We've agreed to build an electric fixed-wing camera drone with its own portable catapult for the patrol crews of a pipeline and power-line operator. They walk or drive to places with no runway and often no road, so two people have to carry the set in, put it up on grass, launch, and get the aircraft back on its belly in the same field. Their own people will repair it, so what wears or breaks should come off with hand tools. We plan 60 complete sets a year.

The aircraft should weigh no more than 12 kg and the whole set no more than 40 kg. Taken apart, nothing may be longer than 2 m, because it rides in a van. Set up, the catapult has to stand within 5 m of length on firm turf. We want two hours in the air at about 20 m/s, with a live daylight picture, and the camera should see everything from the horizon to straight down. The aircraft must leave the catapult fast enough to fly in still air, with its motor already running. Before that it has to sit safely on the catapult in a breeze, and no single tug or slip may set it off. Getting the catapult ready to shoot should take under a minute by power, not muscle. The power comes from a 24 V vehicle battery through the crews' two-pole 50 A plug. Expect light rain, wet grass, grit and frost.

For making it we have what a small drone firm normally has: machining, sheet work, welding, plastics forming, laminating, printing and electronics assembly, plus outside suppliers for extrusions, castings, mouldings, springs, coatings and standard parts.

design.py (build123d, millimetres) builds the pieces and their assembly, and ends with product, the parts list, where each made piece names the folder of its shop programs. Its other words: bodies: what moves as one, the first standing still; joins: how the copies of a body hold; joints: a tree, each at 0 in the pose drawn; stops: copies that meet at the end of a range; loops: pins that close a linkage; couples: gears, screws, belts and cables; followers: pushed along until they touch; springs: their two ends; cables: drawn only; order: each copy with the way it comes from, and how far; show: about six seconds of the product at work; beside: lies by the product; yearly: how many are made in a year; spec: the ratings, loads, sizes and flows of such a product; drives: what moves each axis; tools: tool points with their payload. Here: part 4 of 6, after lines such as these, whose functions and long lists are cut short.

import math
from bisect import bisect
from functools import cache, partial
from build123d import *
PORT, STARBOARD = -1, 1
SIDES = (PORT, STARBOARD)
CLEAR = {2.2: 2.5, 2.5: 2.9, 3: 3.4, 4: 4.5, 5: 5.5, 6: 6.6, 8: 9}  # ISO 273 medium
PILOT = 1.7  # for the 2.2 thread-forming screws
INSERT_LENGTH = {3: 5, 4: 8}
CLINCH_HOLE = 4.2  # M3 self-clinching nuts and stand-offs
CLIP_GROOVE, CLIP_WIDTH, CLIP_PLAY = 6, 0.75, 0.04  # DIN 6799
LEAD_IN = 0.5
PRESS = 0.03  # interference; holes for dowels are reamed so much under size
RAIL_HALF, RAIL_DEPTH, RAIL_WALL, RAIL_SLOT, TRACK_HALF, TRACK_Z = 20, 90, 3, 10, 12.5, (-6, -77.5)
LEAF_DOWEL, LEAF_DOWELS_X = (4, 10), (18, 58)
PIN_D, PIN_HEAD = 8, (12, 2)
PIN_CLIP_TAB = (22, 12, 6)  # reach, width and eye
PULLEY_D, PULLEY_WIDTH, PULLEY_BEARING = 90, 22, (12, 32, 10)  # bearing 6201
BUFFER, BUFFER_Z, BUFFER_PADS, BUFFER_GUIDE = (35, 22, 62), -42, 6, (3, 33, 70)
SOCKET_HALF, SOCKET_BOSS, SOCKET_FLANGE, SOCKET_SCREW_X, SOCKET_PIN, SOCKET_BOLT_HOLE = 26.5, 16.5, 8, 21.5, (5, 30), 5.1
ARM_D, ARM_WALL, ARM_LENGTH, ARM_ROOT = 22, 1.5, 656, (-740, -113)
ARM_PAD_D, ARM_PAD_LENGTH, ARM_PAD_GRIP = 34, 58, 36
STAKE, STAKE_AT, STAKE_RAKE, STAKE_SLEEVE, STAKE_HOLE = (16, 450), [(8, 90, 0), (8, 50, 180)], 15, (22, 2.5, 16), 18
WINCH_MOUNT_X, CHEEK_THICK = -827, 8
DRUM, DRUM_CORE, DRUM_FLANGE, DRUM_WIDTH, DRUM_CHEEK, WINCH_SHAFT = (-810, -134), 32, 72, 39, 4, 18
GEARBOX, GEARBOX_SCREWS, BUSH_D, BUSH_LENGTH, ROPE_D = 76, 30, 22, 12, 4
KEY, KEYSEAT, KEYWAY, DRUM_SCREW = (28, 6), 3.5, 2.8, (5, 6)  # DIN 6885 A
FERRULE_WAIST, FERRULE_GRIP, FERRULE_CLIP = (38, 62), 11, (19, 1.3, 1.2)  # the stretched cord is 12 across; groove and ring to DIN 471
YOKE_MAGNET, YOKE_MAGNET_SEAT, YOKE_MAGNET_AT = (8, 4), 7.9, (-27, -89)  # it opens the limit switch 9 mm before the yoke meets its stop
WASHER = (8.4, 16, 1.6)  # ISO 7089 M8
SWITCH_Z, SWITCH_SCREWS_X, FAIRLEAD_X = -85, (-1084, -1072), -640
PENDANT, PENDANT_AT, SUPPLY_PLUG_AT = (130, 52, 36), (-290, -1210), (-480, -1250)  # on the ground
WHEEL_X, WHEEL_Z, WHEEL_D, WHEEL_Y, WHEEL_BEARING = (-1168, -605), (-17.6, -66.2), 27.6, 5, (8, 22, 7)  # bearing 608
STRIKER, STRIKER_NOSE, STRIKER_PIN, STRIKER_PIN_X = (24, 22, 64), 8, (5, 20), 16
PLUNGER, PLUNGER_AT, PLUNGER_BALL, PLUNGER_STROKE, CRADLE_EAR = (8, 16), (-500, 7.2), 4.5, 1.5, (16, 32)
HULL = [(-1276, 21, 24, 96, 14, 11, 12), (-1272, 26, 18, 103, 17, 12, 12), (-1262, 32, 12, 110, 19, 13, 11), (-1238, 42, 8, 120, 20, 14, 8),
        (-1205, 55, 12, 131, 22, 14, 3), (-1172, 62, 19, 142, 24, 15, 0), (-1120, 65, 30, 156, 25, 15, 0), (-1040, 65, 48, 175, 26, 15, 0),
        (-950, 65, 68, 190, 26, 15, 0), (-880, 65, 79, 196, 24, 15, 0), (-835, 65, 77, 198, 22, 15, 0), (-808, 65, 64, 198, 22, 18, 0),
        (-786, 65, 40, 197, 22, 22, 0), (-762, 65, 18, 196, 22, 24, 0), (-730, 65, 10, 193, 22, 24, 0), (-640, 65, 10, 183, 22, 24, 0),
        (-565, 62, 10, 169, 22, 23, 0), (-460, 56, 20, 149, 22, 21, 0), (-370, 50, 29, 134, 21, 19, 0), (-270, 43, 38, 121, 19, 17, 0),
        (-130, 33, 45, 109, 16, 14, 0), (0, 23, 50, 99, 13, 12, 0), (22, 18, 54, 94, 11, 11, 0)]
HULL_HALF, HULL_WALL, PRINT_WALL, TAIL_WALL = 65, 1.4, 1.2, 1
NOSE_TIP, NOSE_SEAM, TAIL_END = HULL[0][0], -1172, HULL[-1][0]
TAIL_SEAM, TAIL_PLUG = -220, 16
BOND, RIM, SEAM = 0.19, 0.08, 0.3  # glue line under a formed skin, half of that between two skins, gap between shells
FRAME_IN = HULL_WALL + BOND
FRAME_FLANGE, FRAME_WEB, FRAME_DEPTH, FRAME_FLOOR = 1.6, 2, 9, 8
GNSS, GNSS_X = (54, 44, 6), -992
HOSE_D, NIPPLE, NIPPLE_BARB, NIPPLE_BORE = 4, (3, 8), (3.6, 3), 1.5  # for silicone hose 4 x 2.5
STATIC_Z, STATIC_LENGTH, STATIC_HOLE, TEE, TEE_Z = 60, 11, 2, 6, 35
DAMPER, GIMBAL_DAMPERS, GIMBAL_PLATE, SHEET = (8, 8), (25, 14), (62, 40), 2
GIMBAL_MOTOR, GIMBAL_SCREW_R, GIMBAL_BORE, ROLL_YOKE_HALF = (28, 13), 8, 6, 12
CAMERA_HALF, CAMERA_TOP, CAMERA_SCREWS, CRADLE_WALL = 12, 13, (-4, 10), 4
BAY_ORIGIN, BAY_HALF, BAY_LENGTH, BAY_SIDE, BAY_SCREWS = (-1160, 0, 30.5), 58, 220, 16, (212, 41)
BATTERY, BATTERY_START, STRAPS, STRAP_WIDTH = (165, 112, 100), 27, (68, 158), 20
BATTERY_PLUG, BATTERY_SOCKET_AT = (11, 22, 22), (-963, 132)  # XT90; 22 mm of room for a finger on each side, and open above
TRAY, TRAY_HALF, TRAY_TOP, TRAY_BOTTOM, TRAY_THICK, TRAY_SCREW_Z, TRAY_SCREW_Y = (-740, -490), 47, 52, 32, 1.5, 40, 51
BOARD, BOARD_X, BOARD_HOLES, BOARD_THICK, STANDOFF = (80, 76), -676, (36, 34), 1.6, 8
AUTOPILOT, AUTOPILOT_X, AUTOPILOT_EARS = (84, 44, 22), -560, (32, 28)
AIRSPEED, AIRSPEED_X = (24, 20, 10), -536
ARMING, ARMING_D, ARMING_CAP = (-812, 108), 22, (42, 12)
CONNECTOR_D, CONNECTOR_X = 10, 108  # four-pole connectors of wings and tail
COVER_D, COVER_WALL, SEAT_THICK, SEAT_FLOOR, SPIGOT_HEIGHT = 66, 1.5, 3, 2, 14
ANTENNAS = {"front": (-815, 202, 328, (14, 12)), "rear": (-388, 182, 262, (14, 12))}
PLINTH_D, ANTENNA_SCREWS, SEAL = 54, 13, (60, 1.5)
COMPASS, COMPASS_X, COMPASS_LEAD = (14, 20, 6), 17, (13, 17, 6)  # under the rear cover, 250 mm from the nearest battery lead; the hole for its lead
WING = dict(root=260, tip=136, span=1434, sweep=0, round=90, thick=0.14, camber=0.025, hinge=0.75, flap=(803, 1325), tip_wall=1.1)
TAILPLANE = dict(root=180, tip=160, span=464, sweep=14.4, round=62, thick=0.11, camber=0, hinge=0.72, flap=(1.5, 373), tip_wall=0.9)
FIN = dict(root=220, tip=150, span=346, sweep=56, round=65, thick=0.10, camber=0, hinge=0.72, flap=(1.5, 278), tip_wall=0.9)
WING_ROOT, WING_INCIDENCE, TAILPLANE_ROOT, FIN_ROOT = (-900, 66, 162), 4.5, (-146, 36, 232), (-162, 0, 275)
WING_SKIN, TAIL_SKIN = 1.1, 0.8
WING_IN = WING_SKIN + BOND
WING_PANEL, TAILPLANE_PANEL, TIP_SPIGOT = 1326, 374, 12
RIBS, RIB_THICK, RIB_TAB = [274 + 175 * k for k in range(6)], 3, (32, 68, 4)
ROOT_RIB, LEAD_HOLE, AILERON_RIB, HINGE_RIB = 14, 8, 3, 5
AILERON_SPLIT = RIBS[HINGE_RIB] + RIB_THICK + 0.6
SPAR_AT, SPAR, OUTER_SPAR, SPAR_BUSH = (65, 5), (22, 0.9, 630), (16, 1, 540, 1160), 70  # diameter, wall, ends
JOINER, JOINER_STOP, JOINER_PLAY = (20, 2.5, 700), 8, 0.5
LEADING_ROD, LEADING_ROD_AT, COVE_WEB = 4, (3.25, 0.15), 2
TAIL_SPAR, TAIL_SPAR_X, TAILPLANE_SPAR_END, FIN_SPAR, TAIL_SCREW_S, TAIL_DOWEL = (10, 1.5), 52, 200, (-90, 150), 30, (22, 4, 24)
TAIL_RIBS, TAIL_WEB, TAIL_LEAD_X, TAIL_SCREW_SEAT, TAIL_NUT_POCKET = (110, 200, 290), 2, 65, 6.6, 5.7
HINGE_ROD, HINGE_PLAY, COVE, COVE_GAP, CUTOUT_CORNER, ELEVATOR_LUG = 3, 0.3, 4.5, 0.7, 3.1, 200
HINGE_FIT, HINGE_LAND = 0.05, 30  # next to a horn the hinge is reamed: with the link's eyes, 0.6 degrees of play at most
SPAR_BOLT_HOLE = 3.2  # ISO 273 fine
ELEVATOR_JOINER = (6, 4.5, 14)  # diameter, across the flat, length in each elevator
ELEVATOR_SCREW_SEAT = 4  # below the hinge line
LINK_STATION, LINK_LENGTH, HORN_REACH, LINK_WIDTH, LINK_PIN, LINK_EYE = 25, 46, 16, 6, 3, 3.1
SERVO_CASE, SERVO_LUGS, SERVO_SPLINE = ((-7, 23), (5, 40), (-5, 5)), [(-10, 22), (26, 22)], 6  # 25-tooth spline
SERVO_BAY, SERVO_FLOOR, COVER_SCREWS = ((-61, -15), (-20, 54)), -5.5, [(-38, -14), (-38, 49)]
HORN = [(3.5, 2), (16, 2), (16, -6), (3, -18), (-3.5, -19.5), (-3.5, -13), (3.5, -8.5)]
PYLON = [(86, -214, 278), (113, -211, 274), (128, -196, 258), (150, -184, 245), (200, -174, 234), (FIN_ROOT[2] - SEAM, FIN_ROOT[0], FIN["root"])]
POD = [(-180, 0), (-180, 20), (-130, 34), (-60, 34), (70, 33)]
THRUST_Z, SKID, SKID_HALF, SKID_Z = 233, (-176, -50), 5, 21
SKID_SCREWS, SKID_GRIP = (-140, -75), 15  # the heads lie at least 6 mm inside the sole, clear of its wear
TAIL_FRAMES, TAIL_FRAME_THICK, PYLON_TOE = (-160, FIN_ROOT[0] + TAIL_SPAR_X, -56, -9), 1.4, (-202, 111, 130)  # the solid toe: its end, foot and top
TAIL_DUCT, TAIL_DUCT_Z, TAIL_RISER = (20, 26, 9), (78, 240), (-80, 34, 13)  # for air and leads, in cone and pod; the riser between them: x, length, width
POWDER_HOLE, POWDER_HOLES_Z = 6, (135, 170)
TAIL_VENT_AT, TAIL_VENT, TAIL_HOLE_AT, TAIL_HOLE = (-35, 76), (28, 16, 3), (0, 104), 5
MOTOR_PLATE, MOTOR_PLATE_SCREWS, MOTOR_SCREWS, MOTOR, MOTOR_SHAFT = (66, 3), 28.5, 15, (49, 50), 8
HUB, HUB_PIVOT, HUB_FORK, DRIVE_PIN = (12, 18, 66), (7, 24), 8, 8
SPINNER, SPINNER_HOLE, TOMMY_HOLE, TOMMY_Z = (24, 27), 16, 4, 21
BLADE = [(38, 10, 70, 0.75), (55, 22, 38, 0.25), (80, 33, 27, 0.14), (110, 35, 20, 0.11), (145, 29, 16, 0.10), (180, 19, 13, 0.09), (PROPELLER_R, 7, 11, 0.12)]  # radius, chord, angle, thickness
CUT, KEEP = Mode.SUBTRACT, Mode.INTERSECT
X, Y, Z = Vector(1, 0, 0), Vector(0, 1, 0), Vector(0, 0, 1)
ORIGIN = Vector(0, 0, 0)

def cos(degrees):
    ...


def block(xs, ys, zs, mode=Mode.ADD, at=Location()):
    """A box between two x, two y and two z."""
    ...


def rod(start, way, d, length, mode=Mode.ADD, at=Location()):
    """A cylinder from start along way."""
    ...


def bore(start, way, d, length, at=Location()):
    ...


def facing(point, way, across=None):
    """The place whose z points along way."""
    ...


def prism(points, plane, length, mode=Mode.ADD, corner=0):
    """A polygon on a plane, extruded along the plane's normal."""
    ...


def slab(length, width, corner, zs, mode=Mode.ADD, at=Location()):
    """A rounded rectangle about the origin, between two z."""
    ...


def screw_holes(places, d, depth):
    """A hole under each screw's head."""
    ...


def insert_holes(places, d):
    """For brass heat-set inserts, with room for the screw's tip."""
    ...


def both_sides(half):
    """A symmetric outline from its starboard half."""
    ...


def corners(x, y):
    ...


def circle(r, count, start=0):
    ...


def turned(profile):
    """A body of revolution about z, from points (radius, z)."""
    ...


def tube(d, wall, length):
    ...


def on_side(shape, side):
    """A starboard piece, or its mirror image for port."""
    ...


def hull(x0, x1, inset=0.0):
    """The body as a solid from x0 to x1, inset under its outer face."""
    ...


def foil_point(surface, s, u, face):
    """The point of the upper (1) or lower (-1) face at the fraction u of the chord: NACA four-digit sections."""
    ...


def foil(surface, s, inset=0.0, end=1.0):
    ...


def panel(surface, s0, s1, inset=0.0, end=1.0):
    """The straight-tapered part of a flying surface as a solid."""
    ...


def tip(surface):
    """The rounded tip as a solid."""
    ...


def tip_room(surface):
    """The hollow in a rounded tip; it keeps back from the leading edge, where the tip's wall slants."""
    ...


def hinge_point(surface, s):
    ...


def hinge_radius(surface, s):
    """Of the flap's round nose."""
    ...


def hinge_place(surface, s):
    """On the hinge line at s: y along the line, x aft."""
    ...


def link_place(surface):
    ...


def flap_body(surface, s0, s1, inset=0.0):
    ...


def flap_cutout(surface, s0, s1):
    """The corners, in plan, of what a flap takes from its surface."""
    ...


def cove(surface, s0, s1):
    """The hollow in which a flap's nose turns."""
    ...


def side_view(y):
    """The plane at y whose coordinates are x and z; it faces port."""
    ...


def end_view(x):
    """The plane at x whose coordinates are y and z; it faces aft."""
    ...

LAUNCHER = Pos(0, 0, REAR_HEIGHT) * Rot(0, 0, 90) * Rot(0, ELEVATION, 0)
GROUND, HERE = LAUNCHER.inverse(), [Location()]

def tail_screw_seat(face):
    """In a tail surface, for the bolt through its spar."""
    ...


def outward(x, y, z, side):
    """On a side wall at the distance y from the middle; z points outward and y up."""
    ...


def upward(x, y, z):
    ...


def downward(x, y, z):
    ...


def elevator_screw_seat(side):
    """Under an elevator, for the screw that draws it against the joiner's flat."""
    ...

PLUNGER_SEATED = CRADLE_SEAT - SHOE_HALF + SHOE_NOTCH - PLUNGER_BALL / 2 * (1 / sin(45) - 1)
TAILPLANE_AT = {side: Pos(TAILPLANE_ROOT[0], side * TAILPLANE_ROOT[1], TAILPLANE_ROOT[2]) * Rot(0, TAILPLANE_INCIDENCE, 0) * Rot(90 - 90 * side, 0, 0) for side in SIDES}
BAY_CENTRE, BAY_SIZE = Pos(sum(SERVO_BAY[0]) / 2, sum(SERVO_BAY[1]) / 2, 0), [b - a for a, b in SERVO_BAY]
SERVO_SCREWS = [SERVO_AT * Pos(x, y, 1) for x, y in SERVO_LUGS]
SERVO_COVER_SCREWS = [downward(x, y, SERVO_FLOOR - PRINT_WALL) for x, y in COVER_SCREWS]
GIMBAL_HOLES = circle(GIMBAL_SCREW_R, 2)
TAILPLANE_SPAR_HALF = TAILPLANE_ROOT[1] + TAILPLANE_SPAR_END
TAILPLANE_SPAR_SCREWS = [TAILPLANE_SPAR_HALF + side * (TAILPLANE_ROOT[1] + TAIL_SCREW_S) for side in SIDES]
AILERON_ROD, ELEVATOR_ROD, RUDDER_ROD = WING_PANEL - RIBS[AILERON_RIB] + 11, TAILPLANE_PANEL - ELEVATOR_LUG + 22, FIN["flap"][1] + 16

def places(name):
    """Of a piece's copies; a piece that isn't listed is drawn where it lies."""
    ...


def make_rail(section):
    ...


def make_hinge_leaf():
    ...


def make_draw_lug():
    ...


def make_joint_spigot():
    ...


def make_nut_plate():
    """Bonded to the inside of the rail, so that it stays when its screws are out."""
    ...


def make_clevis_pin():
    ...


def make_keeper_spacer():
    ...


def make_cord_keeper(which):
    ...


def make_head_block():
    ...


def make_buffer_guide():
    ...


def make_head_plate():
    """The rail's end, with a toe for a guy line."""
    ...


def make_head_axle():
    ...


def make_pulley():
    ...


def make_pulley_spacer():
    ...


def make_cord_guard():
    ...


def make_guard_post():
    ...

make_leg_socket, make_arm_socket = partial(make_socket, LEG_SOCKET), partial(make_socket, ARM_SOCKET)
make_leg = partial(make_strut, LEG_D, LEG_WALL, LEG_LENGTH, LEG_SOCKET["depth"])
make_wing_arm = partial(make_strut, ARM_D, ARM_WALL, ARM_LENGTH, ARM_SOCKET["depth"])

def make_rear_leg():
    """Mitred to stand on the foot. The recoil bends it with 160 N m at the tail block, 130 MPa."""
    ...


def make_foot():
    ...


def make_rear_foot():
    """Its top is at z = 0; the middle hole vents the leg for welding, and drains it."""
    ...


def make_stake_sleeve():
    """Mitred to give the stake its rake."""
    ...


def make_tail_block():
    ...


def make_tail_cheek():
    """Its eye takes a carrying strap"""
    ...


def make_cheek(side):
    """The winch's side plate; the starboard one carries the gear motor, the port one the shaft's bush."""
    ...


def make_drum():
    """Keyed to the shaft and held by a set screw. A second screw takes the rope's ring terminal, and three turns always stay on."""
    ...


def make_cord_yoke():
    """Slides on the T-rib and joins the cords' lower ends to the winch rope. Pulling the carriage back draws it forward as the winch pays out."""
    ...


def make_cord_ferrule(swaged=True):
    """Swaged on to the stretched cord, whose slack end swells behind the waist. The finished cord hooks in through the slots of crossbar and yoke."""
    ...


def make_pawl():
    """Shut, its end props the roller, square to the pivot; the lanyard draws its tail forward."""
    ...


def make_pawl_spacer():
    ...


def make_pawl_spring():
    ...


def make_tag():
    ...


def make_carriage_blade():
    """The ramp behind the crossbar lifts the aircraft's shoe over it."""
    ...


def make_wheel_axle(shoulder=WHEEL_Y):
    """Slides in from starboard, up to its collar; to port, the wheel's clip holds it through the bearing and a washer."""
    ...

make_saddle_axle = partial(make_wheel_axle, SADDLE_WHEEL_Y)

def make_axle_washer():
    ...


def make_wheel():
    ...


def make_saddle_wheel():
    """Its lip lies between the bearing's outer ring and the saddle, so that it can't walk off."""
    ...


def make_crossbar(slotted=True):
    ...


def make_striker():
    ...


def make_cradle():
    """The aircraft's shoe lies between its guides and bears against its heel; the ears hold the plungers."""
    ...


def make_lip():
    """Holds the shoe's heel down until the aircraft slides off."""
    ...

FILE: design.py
def tip_cap(surface, seam, inset):
    """A hollow tip, with a spigot that enters the panel and a socket for the hinge rod."""
    start, cove_at = surface["span"] - surface["round"], surface["hinge"] - 0.09
    with BuildPart() as room:
        add(panel(surface, seam + 2, start, surface["tip_wall"] - 0.1))
        add(tip_room(surface))
        block((hinge_point(surface, seam).X - 5, 400), (seam, seam + 14), (-20, 20), CUT)
        block((0, 400), (seam, 2000), (-20, 20), CUT, Pos(foil_point(surface, start, 0.9, 1).X, 0, 0))
        add(panel(surface, seam - TIP_SPIGOT - 1, seam + 3, inset + 1, cove_at - 0.02))
    with BuildPart() as cap:
        add(panel(surface, seam + SEAM, start))
        add(tip(surface))
        add(panel(surface, seam - TIP_SPIGOT, seam + 1, inset, cove_at))
        add(room.part, mode=CUT)
        bore(ORIGIN, Y, HINGE_ROD + 0.2, 10, hinge_place(surface, seam - 1))
    return cap.part


def make_wing_tip(side):
    return on_side(tip_cap(WING, WING_PANEL, WING_IN), side)


def flap(surface, s0, s1, solid, horn=False, lug=None):
    """A hollow flap from s0 to s1 that stays solid in the given lengths; horn: slotted for it; lug: notched there for a hinge lug."""
    with BuildPart() as room:
        add(flap_body(surface, s0 + 2, s1 - 2, 0.8))
        for span in solid:
            block((0, hinge_point(surface, span[0]).X + (20 if horn and span[0] < surface["flap"][0] + LINK_STATION < span[1] else 5)), span, (-20, 20), CUT)
    with BuildPart() as part:
        add(flap_body(surface, s0, s1))
        add(room.part, mode=CUT)
        for s in (s0, s1):  # powder escapes
            bore((hinge_point(surface, s).X + 12, s - 3, hinge_point(surface, s).Z - 0.6 * bool(surface["camber"])), Y, 4, 6)
        for start, play in ((-2, HINGE_FIT), (HINGE_LAND if horn else -2, HINGE_PLAY)):
            bore((0, start, 0), Y, HINGE_ROD + play, s1 - s0 + 6, hinge_place(surface, s0))
        if horn:
            block((HORN[0][0] - 0.1, HORN[1][0] + 0.1), (-SHEET / 2 - 0.1, SHEET / 2 + 0.1), (-20, HORN[0][1]), CUT, link_place(surface))
        if lug:
            block((0, hinge_point(surface, lug[0]).X + 5.6), lug, (-20, 20), CUT)
    return part.part


def make_inner_aileron(side):
    s0, link, lug = WING["flap"][0], WING["flap"][0] + LINK_STATION, RIBS[HINGE_RIB] - 0.6
    return on_side(flap(WING, s0, AILERON_SPLIT, [(s0, s0 + 6), (link - 4, link + 4), (lug - 6, AILERON_SPLIT)], True, (lug, AILERON_SPLIT + 1)), side)


def make_outer_aileron(side):
    s1 = WING["flap"][1]
    return on_side(flap(WING, AILERON_SPLIT, s1, [(AILERON_SPLIT, AILERON_SPLIT + 6), (s1 - 6, s1)]), side)


def servo_ledges(at, mode):
    """What the servo cover is screwed to."""
    for (x, y), edge, way in zip(COVER_SCREWS, SERVO_BAY[1], SIDES):
        block((x - 7, x + 7), (y - way * 4.5, edge + way * 4), (SERVO_FLOOR, 1.5), mode, at)
        block((x - 7, x + 7), (edge + way * 0.3, edge + way * 4), (-20, 0), mode, at)


def make_servo_bay(side):
    s, at = WING["flap"][0], link_place(WING)
    with BuildPart() as bay:
        slab(BAY_SIZE[0] + 7, BAY_SIZE[1] + 10, 6, (-20, SERVO_FLOOR + 3.5), at=at * BAY_CENTRE)
        slab(BAY_SIZE[0] + 0.6, BAY_SIZE[1] + 0.6, 4.3, (-21, 0), CUT, at * BAY_CENTRE)
        servo_ledges(at, Mode.ADD)
        add(panel(WING, s, s + 120, WING_IN, 0.9), mode=KEEP)
        screw_holes([at * screw for screw in SERVO_COVER_SCREWS], PILOT, 9)
    return on_side(bay.part, side)


def make_servo_cover(surface, side=STARBOARD):
    s, at = surface["flap"][0], link_place(surface)
    with BuildPart() as cover:
        slab(*BAY_SIZE, 4, (-20, SERVO_FLOOR), at=at * BAY_CENTRE)
        add(panel(surface, s - 1, s + 120), mode=KEEP)
        for screw in SERVO_SCREWS:
            rod((0, 0, -2), -Z, 5.4, -SERVO_FLOOR, at=at * screw)
        screw_holes([at * screw for screw in SERVO_SCREWS], PILOT, 7)
        block((-LINK_LENGTH - 12, -LINK_LENGTH + 12), (-2, 2), (-20, 0), CUT, at)
        for screw in SERVO_COVER_SCREWS:
            bore(ORIGIN, Z, 5, 10, at * screw)
        screw_holes([at * screw for screw in SERVO_COVER_SCREWS], CLEAR[2.2], PRINT_WALL)
    return on_side(cover.part, side)


def make_horn():
    with BuildPart() as horn:
        prism(HORN, Plane.XY, SHEET, corner=1)
        bore((0, -HORN_REACH, 0), Z, LINK_PIN, SHEET)
    return horn.part


def make_link():
    with BuildPart() as link:
        with BuildSketch():
            SlotCenterToCenter(LINK_LENGTH, LINK_WIDTH)
            with GridLocations(LINK_LENGTH, 0, 2, 1):
                Circle(LINK_EYE / 2, mode=CUT)
        extrude(amount=SHEET)
    return link.part


def make_link_pin():
    r, length = LINK_PIN / 2 + 0.035, 2 * SHEET + 0.4
    return turned([(0, 1), (2.5, 1), (2.5, 0), (r, 0), (r, 0.3 - length), (r - 0.3, -length), (0, -length)])


make_spar = partial(tube, *SPAR)
make_outer_spar = partial(tube, *OUTER_SPAR[:2], OUTER_SPAR[3] - OUTER_SPAR[2])
make_carry_through_tube = partial(tube, *SPAR[:2], 2 * HULL_HALF)
make_joiner = partial(tube, *JOINER)
make_joiner_stop = partial(tube, *JOINER[:2], JOINER_STOP)
make_leading_rod = partial(tube, LEADING_ROD, 0, WING_PANEL - TIP_SPIGOT - ROOT_RIB - 1)  # it backs the skins' seam
make_aileron_rod = partial(tube, HINGE_ROD, 0, AILERON_ROD)


def make_spar_bush():
    outer, inner = SPAR[0] / 2 - SPAR[1] - 0.1, OUTER_SPAR[0] / 2 + 0.1
    return turned([(inner, 0), (outer - LEAD_IN, 0), (outer, LEAD_IN), (outer, SPAR_BUSH), (inner, SPAR_BUSH)])


# ---------------------------------------------------------------- tail

def tail_surface(surface, length, spar_end, servo, screw_side):
    """A tailplane half or the fin: a ribbed shell with a sleeve for the spar, a web beyond it, and a cove for the flap."""
    s0, s1 = 0, surface["flap"][1] + 1
    straight = min(length, surface["span"] - surface["round"])
    closed, at = length > straight, link_place(surface)
    with BuildPart() as room:
        add(panel(surface, 2, straight + (not closed), TAIL_SKIN, surface["hinge"] - 0.065))
        if closed:
            add(tip_room(surface))
            block((hinge_point(surface, s1).X - 9, 400), (s1 - 1, s1 + 10), (-20, 20), CUT)
        rod((TAIL_SPAR_X, 0, 0), Y, TAIL_SPAR[0] + 2.4, spar_end + 3, CUT)
        block((TAIL_SPAR_X - 0.6, TAIL_SPAR_X + 0.6), (0, spar_end + 3), (-20, 20), CUT)
        web = [(TAIL_SPAR_X, spar_end + 2), (foil_point(surface, straight, 0.3, 1).X, straight - (3 if closed else TIP_SPIGOT + 2))]
        prism([(x - TAIL_WEB / 2, s) for x, s in web] + [(x + TAIL_WEB / 2, s) for x, s in reversed(web)], Plane.XY.offset(-20), 40, CUT)
        rod((TAIL_SPAR_X, TAIL_SCREW_S, -20), Z, 10, 40, CUT)
        rod((TAIL_DOWEL[0], 0, 0), Y, TAIL_DOWEL[1] + 4, TAIL_DOWEL[2] / 2 + 2, CUT)
        ribs = [s for s in TAIL_RIBS if s < straight]
        for s in ribs:
            block((0, 300), (s, s + 1), (-20, 20), CUT)
        for s in ribs:
            for u in (0.12 if s > spar_end else 0.07, 0.5):
                rod((foil_point(surface, s, u, 1).X, s - 1, 0), Y, 8 if u > 0.1 else 5, 3)
        if servo:
            servo_ledges(at, CUT)
            rod((TAIL_LEAD_X, 0, 0), Y, CONNECTOR_D + 5, 6, CUT)
    with BuildPart() as part:
        add(panel(surface, s0, straight))
        if closed:
            add(tip(surface))
        add(room.part, mode=CUT)
        prism(flap_cutout(surface, -1, s1 + (not closed)), Plane.XY.offset(-30), 60, CUT)
        add(cove(surface, -1, s1 + (not closed)), mode=CUT)
        if closed:
            bore(ORIGIN, Y, HINGE_ROD + 0.2, 9, hinge_place(surface, s1 - 1))
        else:
            block((-hinge_radius(surface, ELEVATOR_LUG) - 2, 0), (0, RIB_THICK), (-3, 3), at=hinge_place(surface, ELEVATOR_LUG))
            rod(ORIGIN, Y, 8, RIB_THICK, at=hinge_place(surface, ELEVATOR_LUG))
            bore(ORIGIN, Y, HINGE_ROD + 0.2, RIB_THICK, hinge_place(surface, ELEVATOR_LUG))
        bore((TAIL_SPAR_X, 0, 0), Y, TAIL_SPAR[0] + 0.3, spar_end + 1)
        bore((TAIL_DOWEL[0], 0, 0), Y, TAIL_DOWEL[1] + 0.3, TAIL_DOWEL[2] / 2 + 0.5)
        bore((TAIL_LEAD_X, -1, 0), Y, CONNECTOR_D + 0.2 if servo else 6, 14)
        bore(ORIGIN, Z, 6.2, 10, tail_screw_seat(screw_side))
        screw_holes([tail_screw_seat(screw_side)], CLEAR[3], 2 * TAIL_SCREW_SEAT)
        prism(circle(TAIL_NUT_POCKET / 2 / cos(30), 6), Plane(tail_screw_seat(-screw_side)), 10, CUT)
        if servo:
            slab(BAY_SIZE[0] + 0.6, BAY_SIZE[1] + 0.6, 4.3, (-20, SERVO_FLOOR), CUT, at * BAY_CENTRE)
            screw_holes([at * screw for screw in SERVO_COVER_SCREWS], PILOT, 9)
    return part.part


def make_tailplane(side):
    return tail_surface(TAILPLANE, TAILPLANE_PANEL, TAILPLANE_SPAR_END, side == STARBOARD, -side)


def make_fin():
    return tail_surface(FIN, FIN["span"], FIN_SPAR[1], True, -1)


def make_tailplane_tip():
    return tip_cap(TAILPLANE, TAILPLANE_PANEL, TAIL_SKIN + 0.12)


def make_elevator(side):
    (s0, s1), (d, flat, depth) = TAILPLANE["flap"], ELEVATOR_JOINER
    lug, link, seat = (ELEVATOR_LUG - 0.6, ELEVATOR_LUG + RIB_THICK + 0.6), s0 + LINK_STATION, elevator_screw_seat(side)
    with BuildPart() as socket:
        rod(ORIGIN, Y, d + HINGE_PLAY, s0 + depth + 0.5, at=hinge_place(TAILPLANE, 0))
        block((-d, d), (-depth, depth), (flat - d / 2 - ELEVATOR_SCREW_SEAT, 0), CUT, seat)
    with BuildPart() as elevator:
        add(flap(TAILPLANE, s0, s1, [(s0, s0 + depth + 2), (link - 4, link + 4), (lug[0] - 6, lug[1] + 6), (s1 - 6, s1)], side == STARBOARD, lug))
        add(socket.part, mode=CUT)
        bore(ORIGIN, Z, 5.4, 5, seat)
        screw_holes([seat], CLEAR[2.5], ELEVATOR_SCREW_SEAT)
    return elevator.part


def make_rudder():
    (s0, s1), link = FIN["flap"], FIN["flap"][0] + LINK_STATION
    return flap(FIN, s0, s1, [(s0, s0 + 6), (link - 4, link + 4), ((s0 + s1) / 2 - 2, (s0 + s1) / 2 + 2), (s1 - 6, s1)], True)


def make_elevator_joiner():
    """Each elevator is screwed tight against one of its flats."""
    d, flat, depth = ELEVATOR_JOINER
    half = TAILPLANE_ROOT[1] + TAILPLANE["flap"][0] + depth
    with BuildPart() as joiner:
        rod((0, 0, -half), Z, d, 2 * half)
        for side in SIDES:
            block((-d, d), (flat - d / 2, d), (side * (half - depth - 0.2), side * half), CUT)
            bore((0, -d, side * (half - depth / 2)), Y, 2.5, 2 * d)
    return joiner.part


def make_tail_spar(length, screws):
    with BuildPart() as spar:
        add(tube(*TAIL_SPAR, length))
        for z in screws:
            bore((0, -TAIL_SPAR[0], z), Y, SPAR_BOLT_HOLE, 2 * TAIL_SPAR[0])
    return spar.part


make_tailplane_spar = partial(make_tail_spar, 2 * TAILPLANE_SPAR_HALF, TAILPLANE_SPAR_SCREWS)
make_fin_spar = partial(make_tail_spar, FIN_SPAR[1] - FIN_SPAR[0], [TAIL_SCREW_S - FIN_SPAR[0]])
make_elevator_rod = partial(tube, HINGE_ROD, 0, ELEVATOR_ROD)
make_rudder_rod = partial(tube, HINGE_ROD, 0, RUDDER_ROD)


def pylon(rows, inset=0.0, end=1.0):
    return Solid.make_loft([Pos(x, 0, z) * Rot(90, 0, 0) * foil({**FIN, "root": chord}, 0, inset, end) for z, x, chord in rows], ruled=True)


def pod(inset=0.0):
    rows = [(x + inset * (k < 2), max(r - inset, 0)) for k, (x, r) in enumerate(POD)]
    with BuildPart() as part:
        with BuildSketch(Plane.XY.offset(THRUST_Z)):
            with BuildLine():
                Bezier(*rows[:4])
                Polyline(*rows[3:], (rows[-1][0], 0), rows[0])
            make_face()
        revolve(axis=Axis((0, 0, THRUST_Z), X))
    return part.part


def make_tail_body():
    """Tail cone, pylon and motor pod, with the roots of tailplane and fin."""
    stub, hinge = TAILPLANE_ROOT[1] - SEAM, hinge_point(TAILPLANE, 0).X
    root = TAILPLANE_AT[STARBOARD] * Pos(0, -TAILPLANE_ROOT[1], 0)
    constant = {**TAILPLANE, "tip": TAILPLANE["root"], "sweep": 0}
    with BuildPart() as bulkheads:
        for x in TAIL_FRAMES:
            block((x - TAIL_FRAME_THICK / 2, x + TAIL_FRAME_THICK / 2), (-HULL_HALF, HULL_HALF), (0, FIN_ROOT[2]))
            for z in TAIL_DUCT_Z:
                slab(*TAIL_DUCT, (-FRAME_WEB, FRAME_WEB), CUT, end_view(x).location * Pos(0, z))
            for z in POWDER_HOLES_Z:
                bore((x - FRAME_WEB, 0, z), X, POWDER_HOLE, 2 * FRAME_WEB)
        block((TAIL_SEAM, PYLON_TOE[0]), (-2 * SKID_HALF, 2 * SKID_HALF), PYLON_TOE[1:])
    with BuildPart() as room:
        add(pylon([(PYLON[0][0] + 4, *PYLON[0][1:]), *PYLON[1:-1], (PYLON[-1][0] - 3, *PYLON[-1][1:])], TAIL_WALL, 0.9))
        add(hull(TAIL_SEAM, TAIL_END, -0.4), mode=CUT)
        add(hull(TAIL_SEAM + 2, TAIL_END - 2, TAIL_WALL))
        add(hull(TAIL_SEAM - TAIL_PLUG - 1, TAIL_SEAM + 3, FRAME_IN + FRAME_FLANGE))
        slab(*TAIL_RISER[1:], 6, (TAIL_DUCT_Z[0], 120), at=Pos(TAIL_RISER[0], 0, 0))
        add(pod(TAIL_WALL))
        add(root * panel(constant, 2 - stub, stub - 2, TAIL_WALL, 0.88))
        for x, d in ((TAIL_SPAR_X, TAIL_SPAR[0] + 3), (hinge, ELEVATOR_JOINER[0] + 4)):
            rod((x, -stub, 0), Y, d, 2 * stub, CUT, root)
        add(bulkheads.part, mode=CUT)
        for at in places("Tail socket"):
            rod(ORIGIN, -Z, CONNECTOR_D + 5, 8, CUT, at)
        for at in places("Tail dowel"):
            rod((0, 0, -2), Z, TAIL_DOWEL[1] + 4, TAIL_DOWEL[2], CUT, at)
        rod((0, 0, -2), Z, TAIL_SPAR[0] + 3, 2 - FIN_SPAR[0], CUT, places("Fin spar")[0])
        rod((0, 0, -2), Z, HINGE_ROD + 5, 12, CUT, places("Rudder rod")[0])
        for at in places("Motor insert") + places("Skid insert"):
            rod(Z, -Z, 9, 10, CUT, at)
    with BuildPart() as tail:
        add(hull(TAIL_SEAM, TAIL_END))
        add(hull(TAIL_SEAM - TAIL_PLUG, TAIL_SEAM + 1, FRAME_IN))
        add(pylon(PYLON))
        add(pod())
        add(root * panel(constant, -stub, stub))
        add(room.part, mode=CUT)
        bore((TAIL_END - 4, 0, sum(HULL[-1][2:4]) / 2 - 4), X, 18, 5)  # air outlet
        slab(*TAIL_VENT, (-HULL_HALF, HULL_HALF), CUT, outward(TAIL_VENT_AT[0], 0, TAIL_VENT_AT[1], PORT))
        bore((TAIL_HOLE_AT[0], -HULL_HALF, TAIL_HOLE_AT[1]), Y, TAIL_HOLE, 2 * HULL_HALF)
        for x, d in ((TAIL_SPAR_X, TAIL_SPAR[0] + 0.2), (hinge, ELEVATOR_JOINER[0] + HINGE_FIT)):
            bore((x, -stub, 0), Y, d, 2 * stub, root)
        for at in places("Tail dowel"):
            bore(ORIGIN, Z, TAIL_DOWEL[1] + 0.1, TAIL_DOWEL[2], at)
        bore(ORIGIN, Z, TAIL_SPAR[0] + 0.2, -FIN_SPAR[0], places("Fin spar")[0])
        bore(-Z * 3, Z, HINGE_ROD + HINGE_FIT, 13, places("Rudder rod")[0])
        screw_holes(places("Tail socket"), CONNECTOR_D + 0.2, 13)
        insert_holes(places("Motor insert") + places("Skid insert"), 3)
    return tail.part


def make_skid():
    """Takes the wear of belly landings under the tail, and comes off by two screws."""
    with BuildPart() as skid:
        prism([(SKID[0] - 24, 46), (SKID[0] + 6, SKID_Z), (SKID[1], SKID_Z), (SKID[1] + 14, 52)], side_view(SKID_HALF), 2 * SKID_HALF, corner=3)
        add(hull(TAIL_SEAM, TAIL_END, -0.04), mode=CUT)
        screw_holes(places("Skid screw"), CLEAR[3], SKID_GRIP + 1)
        for at in places("Skid screw"):
            bore(ORIGIN, Z, 6.2, 20, at)
    return skid.part


def make_motor_plate():
    d, thick = MOTOR_PLATE
    with BuildPart() as plate:
        rod(ORIGIN, Z, d, thick)
        for size, points in ((14, [(0, 0)]), (CLEAR[4], circle(MOTOR_SCREWS, 4)), (CLEAR[3], circle(MOTOR_PLATE_SCREWS, 4, 45)), (10, circle(MOTOR_SCREWS + 1.5, 4, 45))):
            screw_holes([Pos(*p, thick) for p in points], size, thick)
    return plate.part


def make_propeller_hub():
    """A yoke with a fork for each folding blade; the forks' floors stop the blades when they are spread."""
    thick, width, length = HUB
    with BuildPart() as hub:
        slab(width, length, 3, (0, thick), at=end_view(0).location)
        for side in SIDES:
            slab(HUB_FORK, 30, 2.1, (2, thick), CUT, end_view(0).location * Pos(0, side * (HUB_PIVOT[1] + 8), 0))
            bore((HUB_PIVOT[0], -width, side * HUB_PIVOT[1]), Y, 3.1, 2 * width)
        bore(ORIGIN, X, MOTOR_SHAFT, thick)
        bore((0, 0, DRIVE_PIN), X, 3.1, thick)
    return hub.part


def make_spinner(drilled=True):
    """The propeller's nut, tightened with a tommy bar."""
    r, length = SPINNER[0] / 2, SPINNER[1]
    with BuildPart() as spinner:
        with BuildSketch(Plane.XZ):
            with BuildLine():
                Polyline((0, length), (0, SPINNER_HOLE), (MOTOR_SHAFT / 2, SPINNER_HOLE), (MOTOR_SHAFT / 2, 0), (r, 0), (r, length - r))
                CenterArc((0, length - r), r, 0, 90)
            make_face()
        revolve(axis=Axis.Z)
        if drilled:
            bore((-r, 0, TOMMY_Z), X, TOMMY_HOLE, 2 * r)
    return spinner.part


# ---------------------------------------------------------------- bought parts

HEADS = {"ISO4762": {3: (5.5, 3), 4: (7, 4), 5: (8.5, 5), 6: (10, 6)}, "ISO7380": {3: (5.7, 1.65), 4: (7.6, 2.2), 5: (9.5, 2.75), 6: (10.5, 3.3)},
         "ISO10642": {4: (8.96, 2.48)}, "ISO7045": {2.5: (5, 2.1)}, "TAPPING": {2.2: (4.2, 1.83)}}
NUT_SIZES = {("ISO4032", 3): (5.5, 2.4), ("ISO10511", 3): (5.5, 4), ("ISO10511", 6): (10, 7), ("ISO10511", 8): (13, 9.2)}
# Link pins, and screws in tapped holes that are not undone in the field, go in with locking compound
SCREWS = {name: size for size, names in {
    ("ISO7380", 3, 5): ["Damper screw"], ("ISO7380", 3, 6): ["Bay screw", "Nose screw", "Hatch screw", "Door screw", "Board screw", "Unit screw"],
    ("ISO7380", 3, 8): ["Lid screw", "Tray screw", "Motor plate screw", "Encoder screw"], ("ISO7380", 3, 20): ["Wing lock screw", "Skid screw"], ("ISO7380", 3, 12): ["Switch screw"], ("ISO7380", 3, 16): ["Tail screw"],
    ("ISO7380", 4, 8): ["Motor screw"], ("ISO7380", 4, 25): ["Lip screw"], ("ISO7380", 5, 6): ["Rope screw"], ("ISO7380", 5, 14): ["Joint screw"], ("ISO7380", 5, 35): ["Socket bolt"], ("ISO7380", 6, 16): ["Axle screw", "Head plate screw"],
    ("ISO4762", 3, 25): ["Blade screw"], ("ISO4762", 4, 20): ["Saddle screw"], ("ISO4762", 4, 35): ["Catch screw"], ("ISO4762", 4, 45): ["Guard screw"],
    ("ISO4762", 5, 8): ["Yoke stop"], ("ISO4762", 5, 16): ["Arm screw", "Winch screw"], ("ISO4762", 5, 20): ["Leg screw"], ("ISO4762", 5, 45): ["Keeper screw"],
    ("ISO4762", 6, 50): ["Draw bolt"], ("ISO4762", 6, 60): ["Tail bolt"], ("ISO4762", 6, 20): ["Spring post"],
    ("ISO10642", 4, 12): ["Shoe screw"], ("ISO10642", 4, 16): ["Crossbar screw", "Cradle screw"], ("ISO7045", 2.5, 5): ["Gimbal screw", "Arm centre screw"], ("ISO7045", 2.5, 6): ["Elevator screw"],
    ("TAPPING", 2.2, 6.5): ["Antenna screw", "Antenna cover screw", "Servo screw", "Servo cover screw"]}.items() for name in names}
NUTS = {"Draw nut": ("ISO10511", 6), "Tail nut": ("ISO10511", 6), "Rope eye nut": ("ISO10511", 8), "Blade nut": ("ISO10511", 3), "Tail screw nut": ("ISO4032", 3)}
INSERTS = {"Nose insert": 3, "Gimbal insert": 3, "Bay insert": 3, "Hatch insert": 3, "Door insert": 3, "Lid insert": 3, "Motor insert": 3, "Shoe insert": 4, "Wing lock insert": 3, "Skid insert": 3}
DOWELS = {"Leaf dowel": LEAF_DOWEL, "Lug dowel": LEAF_DOWEL, "Socket pin": SOCKET_PIN, "Striker pin": STRIKER_PIN, "Tail dowel": TAIL_DOWEL[1:]}
TAPPED = 6  # depth of the tapped holes in bought units
BUFFER_STUD, DAMPER_STUD = 16, 5
ROPE_EYE, FAIRLEAD = (8, 40, 14, 4, 20), (6, 13, 11, 3, 17)  # thread, shank, radius of ring and of its wire, collar
PROPELLER_SHAFT = MOTOR[1] + HUB[0] + 12


def hexagon(across, zs, mode=Mode.ADD):
    prism(circle(across / 2 / cos(30), 6), Plane.XY.offset(zs[0]), zs[1] - zs[0], mode)


def ring(bore_d, d, zs):
    return turned([(bore_d / 2, zs[0]), (d / 2, zs[0]), (d / 2, zs[1]), (bore_d / 2, zs[1])])


def make_screw(standard, d, length):
    r, height = HEADS[standard][d][0] / 2, HEADS[standard][d][1]
    head = {"ISO4762": [(d / 2, 0), (r, 0), (r, 0.9 * height), (0.9 * r, height), (0, height)], "ISO10642": [(d / 2, -height), (r, 0), (0, 0)]}.get(
        standard, [(d / 2, 0), (r, 0), (r, 0.2 * height), (0.85 * r, 0.6 * height), (0.5 * r, height), (0, height)])
    top = head[-1][1]
    with BuildPart() as screw:
        add(turned([(0, -length), (0.38 * d, -length), (d / 2, 0.12 * d - length), *head]))
        hexagon(0.6 * d, (top - 0.6 * height, top), CUT)
    return screw.part


def make_nut(standard, d):
    across, height = NUT_SIZES[standard, d]
    with BuildPart() as nut:
        hexagon(across, (0, height if standard == "ISO4032" else 0.75 * height))
        rod(ORIGIN, Z, 0.9 * across, height)
        bore(ORIGIN, Z, d, height)
    return nut.part


def make_insert(d):
    return ring(d, d + 1, (-INSERT_LENGTH[d], 0))


def make_dowel(d, length):
    return turned([(0, 0), (0.4 * d, 0), (d / 2, 0.1 * d), (d / 2, length - 0.1 * d), (0.4 * d, length), (0, length)])


def make_clip():
    with BuildPart() as clip:
        add(ring(CLIP_GROOVE, 2 * CLIP_GROOVE, (0, 0.7)))
        block((0, CLIP_GROOVE), (-2.6, 2.6), (0, 1), CUT)
    return clip.part


def make_pin_clip():
    """Pushed on and pulled off by its tab, without a tool."""
    reach, width, eye = PIN_CLIP_TAB
    with BuildPart() as clip:
        add(make_clip())
        slab(reach - CLIP_GROOVE / 2 - 1, width - 4, 2, (0, 0.7), at=Pos(-(reach + CLIP_GROOVE / 2 + 1) / 2, 0, 0))
        rod((-reach, 0, 0), Z, width, 0.7)
        bore((-reach, 0, 0), Z, eye, 0.7)
    return clip.part


def make_bearing_ring(bearing, outer, set_back=0):
    inside, outside, width = bearing
    race = inside + 0.32 * (outside - inside)
    return ring(race + 0.1, outside, (set_back, width - set_back)) if outer else ring(inside, race, (0, width))


def make_washer():
    return ring(*WASHER[:2], (0, WASHER[2]))


def make_clinch_nut():
    return turned([(1.5, -0.9), (CLINCH_HOLE / 2, -0.9), (CLINCH_HOLE / 2, 0), (3.15, 0), (3.15, 1.5), (1.5, 1.5)])


def make_stand_off():
    return ring(3, CLINCH_HOLE, (0, STANDOFF))


def make_antenna_seal():
    with BuildPart() as seal:
        Torus(sum(SEAL) / 2, SEAL[1] / 2)
    return seal.part


def make_buffer(stud=BUFFER_STUD):
    with BuildPart() as buffer:
        slab(*BUFFER[1:], 4, (0, BUFFER[0]))
        if stud:
            rod(ORIGIN, -Z, 8, stud)
    return buffer.part


def make_ground_stake():
    """Driven home; the length that is in the ground isn't drawn"""
    r, length = STAKE[0] / 2, STAKE[1]
    with BuildPart() as stake:
        add(turned([(0, 8), (r + 3, 8), (r + 5, 6), (r + 5, 0), (r, 0), (r, -length), (0, -length)]))
        block((-1000, 1000), (-1000, 1000), (-length, 0), CUT, places("Ground stake")[0].inverse() * GROUND)
    return stake.part


def make_ferrule_clip():
    groove, _, thick = FERRULE_CLIP
    with BuildPart() as clip:
        add(ring(groove, groove + 5, (0, thick)))
        block((-groove, 0), (-1.5, 1.5), (0, thick), CUT)
    return clip.part


def make_yoke_magnet():
    return turned([(0, 0), (YOKE_MAGNET[0] / 2, 0), (YOKE_MAGNET[0] / 2, -YOKE_MAGNET[1]), (0, -YOKE_MAGNET[1])])


def make_arm_pad():
    with BuildPart() as pad:
        rod(ORIGIN, Z, ARM_PAD_D, ARM_PAD_LENGTH)
        fillet(pad.edges().sort_by(Axis.Z)[-1], ARM_PAD_D / 2 - 1)
        bore(ORIGIN, Z, 0.97 * ARM_D, ARM_PAD_GRIP)
    return pad.part


def make_eye_bolt(d, shank, radius, wire, collar):
    with BuildPart() as eye:
        add(turned([(0, -shank), (d / 2, -shank), (d / 2, 0), (collar / 2, 0), (collar / 2 - 2, wire + 2), (0, wire + 2)]))
        add(Pos(0, 0, radius + wire + 1) * Rot(90, 0, 0) * Solid.make_torus(radius, wire))
    return eye.part

def make_winch_motor():
    with BuildPart() as motor:
        slab(GEARBOX, GEARBOX, 6, (0, CHEEK_THICK))
        add(turned([(0, 0), (36, 0), (36, 60), (30, 66), (0, 66)]))
        rod((0, 0, 36), X, 40, 46)
        rod((45, 0, 36), X, 56, 115)
        slab(44, 44, 5, (66, 96))  # the geared limit switch
        bore(ORIGIN, Z, WINCH_SHAFT + 0.1, 40)
        screw_holes([Pos(*p, CHEEK_THICK) for p in corners(GEARBOX_SCREWS, GEARBOX_SCREWS)], CLEAR[5], CHEEK_THICK)
    return motor.part


def make_winch_shaft():
    middle = -RAIL_HALF - CHEEK_THICK
    end = middle - RAIL_HALF - BUSH_LENGTH
    with BuildPart() as shaft:
        rod((0, 0, end), Z, WINCH_SHAFT - 0.02, 40 - end)
        add(facing((WINCH_SHAFT / 2 - KEYSEAT, 0, middle), X, Z) * make_key(), mode=CUT)
    return shaft.part


def make_key():
    with BuildPart() as key:
        with BuildSketch():
            SlotOverall(*KEY)
        extrude(amount=KEY[1])
    return key.part


def make_set_screw():
    d, length = DRUM_SCREW
    with BuildPart() as screw:
        add(turned([(0, 0), (d / 2, 0), (d / 2, 0.15 * d - length), (0.35 * d, -length), (0, -length)]))
        hexagon(d / 2, (-2, 0), CUT)
    return screw.part


def make_winch_bush():
    return ring(WINCH_SHAFT + 0.05, BUSH_D + 0.04, (-CHEEK_THICK, BUSH_LENGTH - CHEEK_THICK))


def make_limit_switch():
    with BuildPart() as switch:
        slab(28, 16, 2, (0, 8))
        screw_holes([Pos(x - sum(SWITCH_SCREWS_X) / 2, 0, 8) for x in SWITCH_SCREWS_X], CLEAR[3], 8)
    return switch.part


def make_safety_pin():
    r, tip = PIN_D / 2 - 0.02, -2 * RAIL_HALF - 8
    return turned([(0, tip), (r - 1, tip), (r, tip + 1), (r, 0), (7, 0), (7, 3), (5, 6), (5, 26), (10, 30), (10, 34), (3, 34), (3, 38), (0, 38)])


def make_plunger():
    """Its spring isn't drawn"""
    (d, length), ball = PLUNGER, PLUNGER_BALL / 2
    with BuildPart() as plunger:
        add(turned([(0, -length), (d / 2 - LEAD_IN, -length), (d / 2, LEAD_IN - length), (d / 2, -LEAD_IN), (d / 2 - LEAD_IN, 0), (ball + 0.05, 0), (ball + 0.05, -2 * ball - 1), (0, -2 * ball - 1)]))
        hexagon(d / 2, (-length, 4 - length), CUT)
    return plunger.part


def make_plunger_ball():
    with BuildPart() as ball:
        with Locations((0, 0, PLUNGER_SEATED - PLUNGER_BALL / 2)):
            Sphere(PLUNGER_BALL / 2)
    return ball.part


def make_pendant():
    length, width, height = PENDANT
    with BuildPart() as pendant:
        slab(length, width, 12, (0, height - 8))
        for x, d, rise in ((-40, 32, 8), (2, 20, 3), (34, 20, 3)):  # stop, haul, slacken
            rod((x, 0, height - 8), Z, d, rise)
    return pendant.part


def make_supply_plug():
    with BuildPart() as plug:
        slab(48, 36, 3, (0, 16))
    return plug.part


def make_damper():
    r, height = DAMPER[0] / 2, DAMPER[1]
    return turned([(0, -DAMPER_STUD), (1.5, -DAMPER_STUD), (1.5, 0), (r, 0), (r, height), (1.5, height), (1.5, height - 4), (0, height - 4)])


def make_cable_bush():
    inner, outer = GIMBAL_BORE / 2 - 0.1, (GIMBAL_BORE + 1) / 2 + 0.02
    return turned([(inner, -SHEET + 0.2), (outer, -SHEET + 0.2), (outer, 0), (outer + 1, 0), (outer + 1, 0.8), (inner, 0.8)])


def make_gimbal_stator():
    with BuildPart() as stator:
        add(ring(GIMBAL_BORE + 2.1, GIMBAL_MOTOR[0], (0, 5)))
        screw_holes([downward(*p, 0) for p in GIMBAL_HOLES], 2.5, 4)
    return stator.part


def make_gimbal_rotor():
    d, height = GIMBAL_MOTOR
    with BuildPart() as rotor:
        add(ring(GIMBAL_BORE, d, (5.2, height)))
        add(ring(GIMBAL_BORE, GIMBAL_BORE + 2, (0.5, height)))
        screw_holes([upward(*p, height) for p in GIMBAL_HOLES], 2.5, 4)
    return rotor.part


def make_camera():
    with BuildPart() as camera:
        block((-9, 20), (-CAMERA_HALF, CAMERA_HALF), (-CAMERA_TOP, CAMERA_TOP))
        fillet(camera.edges().filter_by(Axis.X), 2)
        rod(ORIGIN, -X, 20, 24)
        bore((-24, 0, 0), X, 16, 1)
        screw_holes([upward(x, 0, CAMERA_TOP) for x in CAMERA_SCREWS], 2.5, 4)
    return camera.part


def make_airspeed_sensor():
    """Its front nipple takes the pitot hose, its rear one the static hose."""
    length, width, height = AIRSPEED
    with BuildPart() as sensor:
        slab(length, width, 2, (0, height))
        for side in SIDES:
            rod((side * length / 2, 0, height / 2), X * side, *NIPPLE)
    return sensor.part


def make_static_tee():
    with BuildPart() as tee:
        Box(TEE, TEE, TEE)
        for way in (-X, -Y, Y):
            rod(way * TEE / 2, way, *NIPPLE)
    return tee.part


def make_battery():
    length, width, height = BATTERY
    with BuildPart() as battery:
        block((0, length), (-width / 2, width / 2), (0, height))
        fillet(battery.edges(), 5)
    return battery.part


def make_battery_socket():
    thick, width, height = BATTERY_PLUG
    with BuildPart() as socket:
        slab(thick, width, 2, (-height, 0))
        slab(thick - 2, width - 2, 1, (-9, 0), CUT)
    return socket.part


def make_battery_plug():
    thick, width, height = BATTERY_PLUG
    with BuildPart() as plug:
        slab(thick, width, 2, (0, height - 2))
        slab(thick - 2 + PRESS, width - 2 + PRESS, 1, (-8.5, 0))
    return plug.part


def make_battery_strap():
    top, half = TRAY_THICK + BATTERY[2], BATTERY[1] / 2
    outline = [(BAY_HALF, 0), (BAY_HALF, BAY_SIDE), (half, top - 5), (half, top)]
    with BuildPart() as strap:
        with BuildSketch(end_view(-STRAP_WIDTH / 2)):
            inner = Polygon(*both_sides(outline), align=None)
            inner = fillet(inner.vertices().group_by(Axis.Y)[0] + inner.vertices().group_by(Axis.Y)[-1], 2 * TRAY_THICK)
            offset(amount=0.8)
            add(inner, mode=CUT)
        extrude(amount=STRAP_WIDTH)
    return strap.part


def make_satellite_receiver():
    with BuildPart() as receiver:
        slab(*GNSS[:2], 6, (0, GNSS[2]))
        fillet(receiver.edges().group_by(Axis.Z)[-1], 2)
    return receiver.part


def make_compass():
    with BuildPart() as compass:
        slab(*COMPASS[:2], 2, (0, COMPASS[2]))
    return compass.part


def make_unit(size, holes, way=1):
    """A boxed unit that stands on z = 0 (or hangs from it), with four tapped holes in that face."""
    with BuildPart() as unit:
        slab(*size[:2], 3, sorted((0, way * size[2])))
        for x, y in corners(*holes):
            bore((x, y, 0), Z * way, 3, TAPPED)
    return unit.part


def make_autopilot():
    with BuildPart() as autopilot:
        slab(*AUTOPILOT[:2], 4, (0, AUTOPILOT[2]))
        for side in SIDES:
            slab(10, 2 * AUTOPILOT_EARS[1] + 10, 4, (0, SHEET), at=Pos(side * AUTOPILOT_EARS[0], 0, 0))
        screw_holes([Pos(*p, SHEET) for p in corners(*AUTOPILOT_EARS)], CLEAR[3], SHEET)
    return autopilot.part


def make_socket_shell(d):
    """A round panel socket, flush at z = 0."""
    return turned([(0, -12), (d / 2, -12), (d / 2, 0), (d / 2 - 1.5, 0), (d / 2 - 1.5, -9), (0, -9)])


def make_wing_plug():
    r = CONNECTOR_D / 2
    return turned([(0, -12), (r, -12), (r, 0), (r - 1.55, 0), (r - 1.55, 8), (r - 2, 8.5), (0, 8.5)])


def make_arming_plug():
    r, (d, height) = ARMING_D / 2 - 1.55, ARMING_CAP
    with BuildPart() as plug:
        rod(ORIGIN, Z, d, height)
        fillet(plug.edges().sort_by(Axis.Z)[-1], 4)
        rod(ORIGIN, -Z, 2 * r, 8.5)
    return plug.part


def make_antenna(which):
    _, seat, top, _ = ANTENNAS[which]
    with BuildPart() as antenna:
        slab(16, 2 * ANTENNA_SCREWS + 7, 3, (0, SHEET))
        rod(ORIGIN, Z, 14, top - seat - SPIGOT_HEIGHT - 6)
        rod(ORIGIN, -Z, 6, 8)
        screw_holes([Pos(0, side * ANTENNA_SCREWS, SHEET) for side in SIDES], CLEAR[2.2], SHEET)
    return antenna.part


def make_servo():
    xs, zs, ys = SERVO_CASE
    with BuildPart() as servo:
        block(xs, ys, zs)
        block((SERVO_LUGS[0][0] - 3, SERVO_LUGS[1][0] + 3), (-1, 1), (SERVO_LUGS[0][1] - 3.5, SERVO_LUGS[0][1] + 3.5))
        bore((0, 0, zs[0]), Z, SERVO_SPLINE + 0.1, 7)
        for x, z in SERVO_LUGS:
            bore((x, -1, z), Y, CLEAR[2.2], 2)
    return servo.part


def make_servo_output():
    return turned([(1.25, 1), (SERVO_SPLINE / 2, 1), (SERVO_SPLINE / 2, 12), (0, 12), (0, 6), (1.25, 6)])


def make_servo_arm():
    with BuildPart() as arm:
        with BuildSketch():
            SlotCenterPoint((HORN_REACH / 2, 0), (HORN_REACH, 0), LINK_WIDTH)
        extrude(amount=SHEET)
        rod(ORIGIN, Z, 8, 5)
        bore((0, 0, SHEET), Z, SERVO_SPLINE, 3)
        bore(ORIGIN, Z, CLEAR[2.5], SHEET)
        bore((HORN_REACH, 0, 0), Z, LINK_PIN, SHEET)
    return arm.part


def make_motor_stator():
    r, hole = MOTOR[0] / 2, MOTOR_SHAFT / 2 + 0.05
    with BuildPart() as stator:
        add(turned([(hole, 0), (r, 0), (r, 8), (r - 4.5, 8), (r - 4.5, 38), (hole, 38)]))
        screw_holes([downward(*p, 0) for p in circle(MOTOR_SCREWS, 4)], 4, TAPPED + 1)
    return stator.part


def make_motor_rotor():
    r, length, shaft = MOTOR[0] / 2, MOTOR[1], MOTOR_SHAFT / 2
    with BuildPart() as rotor:
        add(turned([(0, 1), (shaft, 1), (shaft, 38.2), (r - 4, 38.2), (r - 4, 9), (r, 9), (r, 40), (r - 5, 44), (11, 44), (11, length), (shaft, length), (shaft, PROPELLER_SHAFT), (0, PROPELLER_SHAFT)]))
        rod((0, DRIVE_PIN, length), Z, 3, 6)
    return rotor.part


def make_propeller_blade():
    (x, z), first = HUB_PIVOT, BLADE[0][0]
    with BuildPart() as blade:
        for radius, chord, angle, thick in BLADE:
            with BuildSketch(Plane((x, 0, radius), x_dir=X, z_dir=Z)):
                Ellipse(chord / 2 - 0.2, chord * thick / 2, rotation=90 - angle)
        loft()
        rod((x, -HUB_FORK / 2, z), Y, 9.6, HUB_FORK)
        prism([(x - 4, z), (2, z + 3), (2, first + 1), (HUB[0], first + 1), (HUB[0], z + 3), (x + 4, z)], side_view(HUB_FORK / 2), HUB_FORK)
        block((x, x + 7), (-1.8, 1.8), (z + 2, z + 7))  # the heel that stops it when folded
        bore((x, -HUB_FORK, z), Y, 3.1, 2 * HUB_FORK)
    return blade.part


# ---------------------------------------------------------------- assembly

def copies(name, piece):
    return [LAUNCHER * at * piece for at in places(name)]


if __name__ == "__main__":
    assembly = Compound(children=[
        *copies("Rail 1", make_rail(0)),  # Rail 1
        *copies("Rail 2", make_rail(1)),  # Rail 2
        *copies("Rail 3", make_rail(2)),  # Rail 3
        *copies("Rail 4", make_rail(3)),  # Rail 4
        *copies("Rail 5", make_rail(4)),  # Rail 5
        *copies("Hinge leaf", make_hinge_leaf()),  # Hinge leaf
        *copies("Draw lug", make_draw_lug()),  # Draw lug
        *copies("Nut plate", make_nut_plate()),  # Nut plate
        *copies("Leaf dowel", make_dowel(*DOWELS["Leaf dowel"])),  # Leaf dowel
        *copies("Lug dowel", make_dowel(*DOWELS["Lug dowel"])),  # Lug dowel
        *copies("Joint spigot", make_joint_spigot()),  # Joint spigot
        *copies("Joint screw", make_screw(*SCREWS["Joint screw"])),  # Joint screw
        *copies("Clevis pin", make_clevis_pin()),  # Clevis pin
        *copies("Pin clip", make_pin_clip()),  # Pin clip
        *copies("Draw bolt", make_screw(*SCREWS["Draw bolt"])),  # Draw bolt
        *copies("Draw nut", make_nut(*NUTS["Draw nut"])),  # Draw nut
        *copies("Keeper spacer", make_keeper_spacer()),  # Keeper spacer
        *copies("Keeper screw", make_screw(*SCREWS["Keeper screw"])),  # Keeper screw
        *copies("Front cord keeper", make_cord_keeper("front")),  # Front cord keeper
        *copies("Rear cord keeper", make_cord_keeper("rear")),  # Rear cord keeper
        *copies("Head block", make_head_block()),  # Head block
        *copies("Head plate", make_head_plate()),  # Head plate
        *copies("Head plate screw", make_screw(*SCREWS["Head plate screw"])),  # Head plate screw
        *copies("Head axle", make_head_axle()),  # Head axle
        *copies("Pulley", make_pulley()),  # Pulley
        *copies("Pulley outer ring", make_bearing_ring(PULLEY_BEARING, True)),  # Pulley outer ring
        *copies("Pulley inner ring", make_bearing_ring(PULLEY_BEARING, False)),  # Pulley inner ring
        *copies("Pulley spacer", make_pulley_spacer()),  # Pulley spacer
        *copies("Cord guard", make_cord_guard()),  # Cord guard
        *copies("Guard post", make_guard_post()),  # Guard post
        *copies("Guard screw", make_screw(*SCREWS["Guard screw"])),  # Guard screw
        *copies("Axle screw", make_screw(*SCREWS["Axle screw"])),  # Axle screw
        *copies("Buffer", make_buffer()),  # Buffer
        *copies("Buffer pad", make_buffer(stud=0)),  # Buffer pad
        *copies("Buffer guide", make_buffer_guide()),  # Buffer guide
        *copies("Leg socket", make_leg_socket()),  # Leg socket
        *copies("Leg screw", make_screw(*SCREWS["Leg screw"])),  # Leg screw
        *copies("Leg", make_leg()),  # Leg
        *copies("Arm socket", make_arm_socket()),  # Arm socket
        *copies("Arm screw", make_screw(*SCREWS["Arm screw"])),  # Arm screw
        *copies("Wing arm", make_wing_arm()),  # Wing arm
        *copies("Arm pad", make_arm_pad()),  # Arm pad
        *copies("Rear leg", make_rear_leg()),  # Rear leg
        *copies("Foot", make_foot()),  # Foot
        *copies("Rear foot", make_rear_foot()),  # Rear foot
        *copies("Stake sleeve", make_stake_sleeve()),  # Stake sleeve
        *copies("Ground stake", make_ground_stake()),  # Ground stake
        *copies("Socket pin", make_dowel(*DOWELS["Socket pin"])),  # Socket pin
        *copies("Socket bolt", make_screw(*SCREWS["Socket bolt"])),  # Socket bolt
        *copies("Tail block", make_tail_block()),  # Tail block
        *copies("Tail cheek", make_tail_cheek()),  # Tail cheek
        *copies("Tail bolt", make_screw(*SCREWS["Tail bolt"])),  # Tail bolt
        *copies("Tail nut", make_nut(*NUTS["Tail nut"])),  # Tail nut
        *copies("Port cheek", make_cheek(PORT)),  # Port cheek
        *copies("Starboard cheek", make_cheek(STARBOARD)),  # Starboard cheek
        *copies("Winch motor", make_winch_motor()),  # Winch motor
        *copies("Winch shaft", make_winch_shaft()),  # Winch shaft
        *copies("Winch screw", make_screw(*SCREWS["Winch screw"])),  # Winch screw
        *copies("Winch bush", make_winch_bush()),  # Winch bush
        *copies("Drum", make_drum()),  # Drum
        *copies("Drum key", make_key()),  # Drum key
        *copies("Drum screw", make_set_screw()),  # Drum screw
        *copies("Rope screw", make_screw(*SCREWS["Rope screw"])),  # Rope screw
        *copies("Cord yoke", make_cord_yoke()),  # Cord yoke
        *copies("Cord ferrule", make_cord_ferrule()),  # Cord ferrule
        *copies("Ferrule clip", make_ferrule_clip()),  # Ferrule clip
        *copies("Yoke magnet", make_yoke_magnet()),  # Yoke magnet
        *copies("Rope eye", make_eye_bolt(*ROPE_EYE)),  # Rope eye
        *copies("Rope eye washer", make_washer()),  # Rope eye washer
        *copies("Rope eye nut", make_nut(*NUTS["Rope eye nut"])),  # Rope eye nut
        *copies("Yoke stop", make_screw(*SCREWS["Yoke stop"])),  # Yoke stop
        *copies("Limit switch", make_limit_switch()),  # Limit switch
        *copies("Switch screw", make_screw(*SCREWS["Switch screw"])),  # Switch screw
        *copies("Fairlead", make_eye_bolt(*FAIRLEAD)),  # Fairlead
        *copies("Pawl", make_pawl()),  # Pawl
        *copies("Latch pin", make_dowel(PIN_D, 2 * RAIL_HALF)),  # Latch pin
        *copies("Pawl spacer", make_pawl_spacer()),  # Pawl spacer
        *copies("Pawl spring", make_pawl_spring()),  # Pawl spring
        *copies("Spring post", make_screw(*SCREWS["Spring post"])),  # Spring post
        *copies("Safety pin", make_safety_pin()),  # Safety pin
        *copies("Tag", make_tag()),  # Tag
        *copies("Pendant", make_pendant()),  # Pendant
        *copies("Supply plug", make_supply_plug()),  # Supply plug
        *copies("Carriage blade", make_carriage_blade()),  # Carriage blade
        *copies("Wheel axle", make_wheel_axle()),  # Wheel axle
        *copies("Saddle axle", make_saddle_axle()),  # Saddle axle
        *copies("Axle washer", make_axle_washer()),  # Axle washer
        *copies("Wheel", make_wheel()),  # Wheel
        *copies("Saddle wheel", make_saddle_wheel()),  # Saddle wheel
        *copies("Wheel outer ring", make_bearing_ring(WHEEL_BEARING, True)),  # Wheel outer ring
        *copies("Wheel inner ring", make_bearing_ring(WHEEL_BEARING, False)),  # Wheel inner ring
        *copies("Wheel clip", make_clip()),  # Wheel clip
        *copies("Crossbar", make_crossbar()),  # Crossbar
        *copies("Crossbar screw", make_screw(*SCREWS["Crossbar screw"])),  # Crossbar screw
        *copies("Striker", make_striker()),  # Striker
        *copies("Striker pin", make_dowel(*DOWELS["Striker pin"])),  # Striker pin
        *copies("Cradle", make_cradle()),  # Cradle
        *copies("Cradle screw", make_screw(*SCREWS["Cradle screw"])),  # Cradle screw
        *copies("Plunger", make_plunger()),  # Plunger
        *copies("Plunger ball", make_plunger_ball()),  # Plunger ball
        *copies("Lip", make_lip()),  # Lip
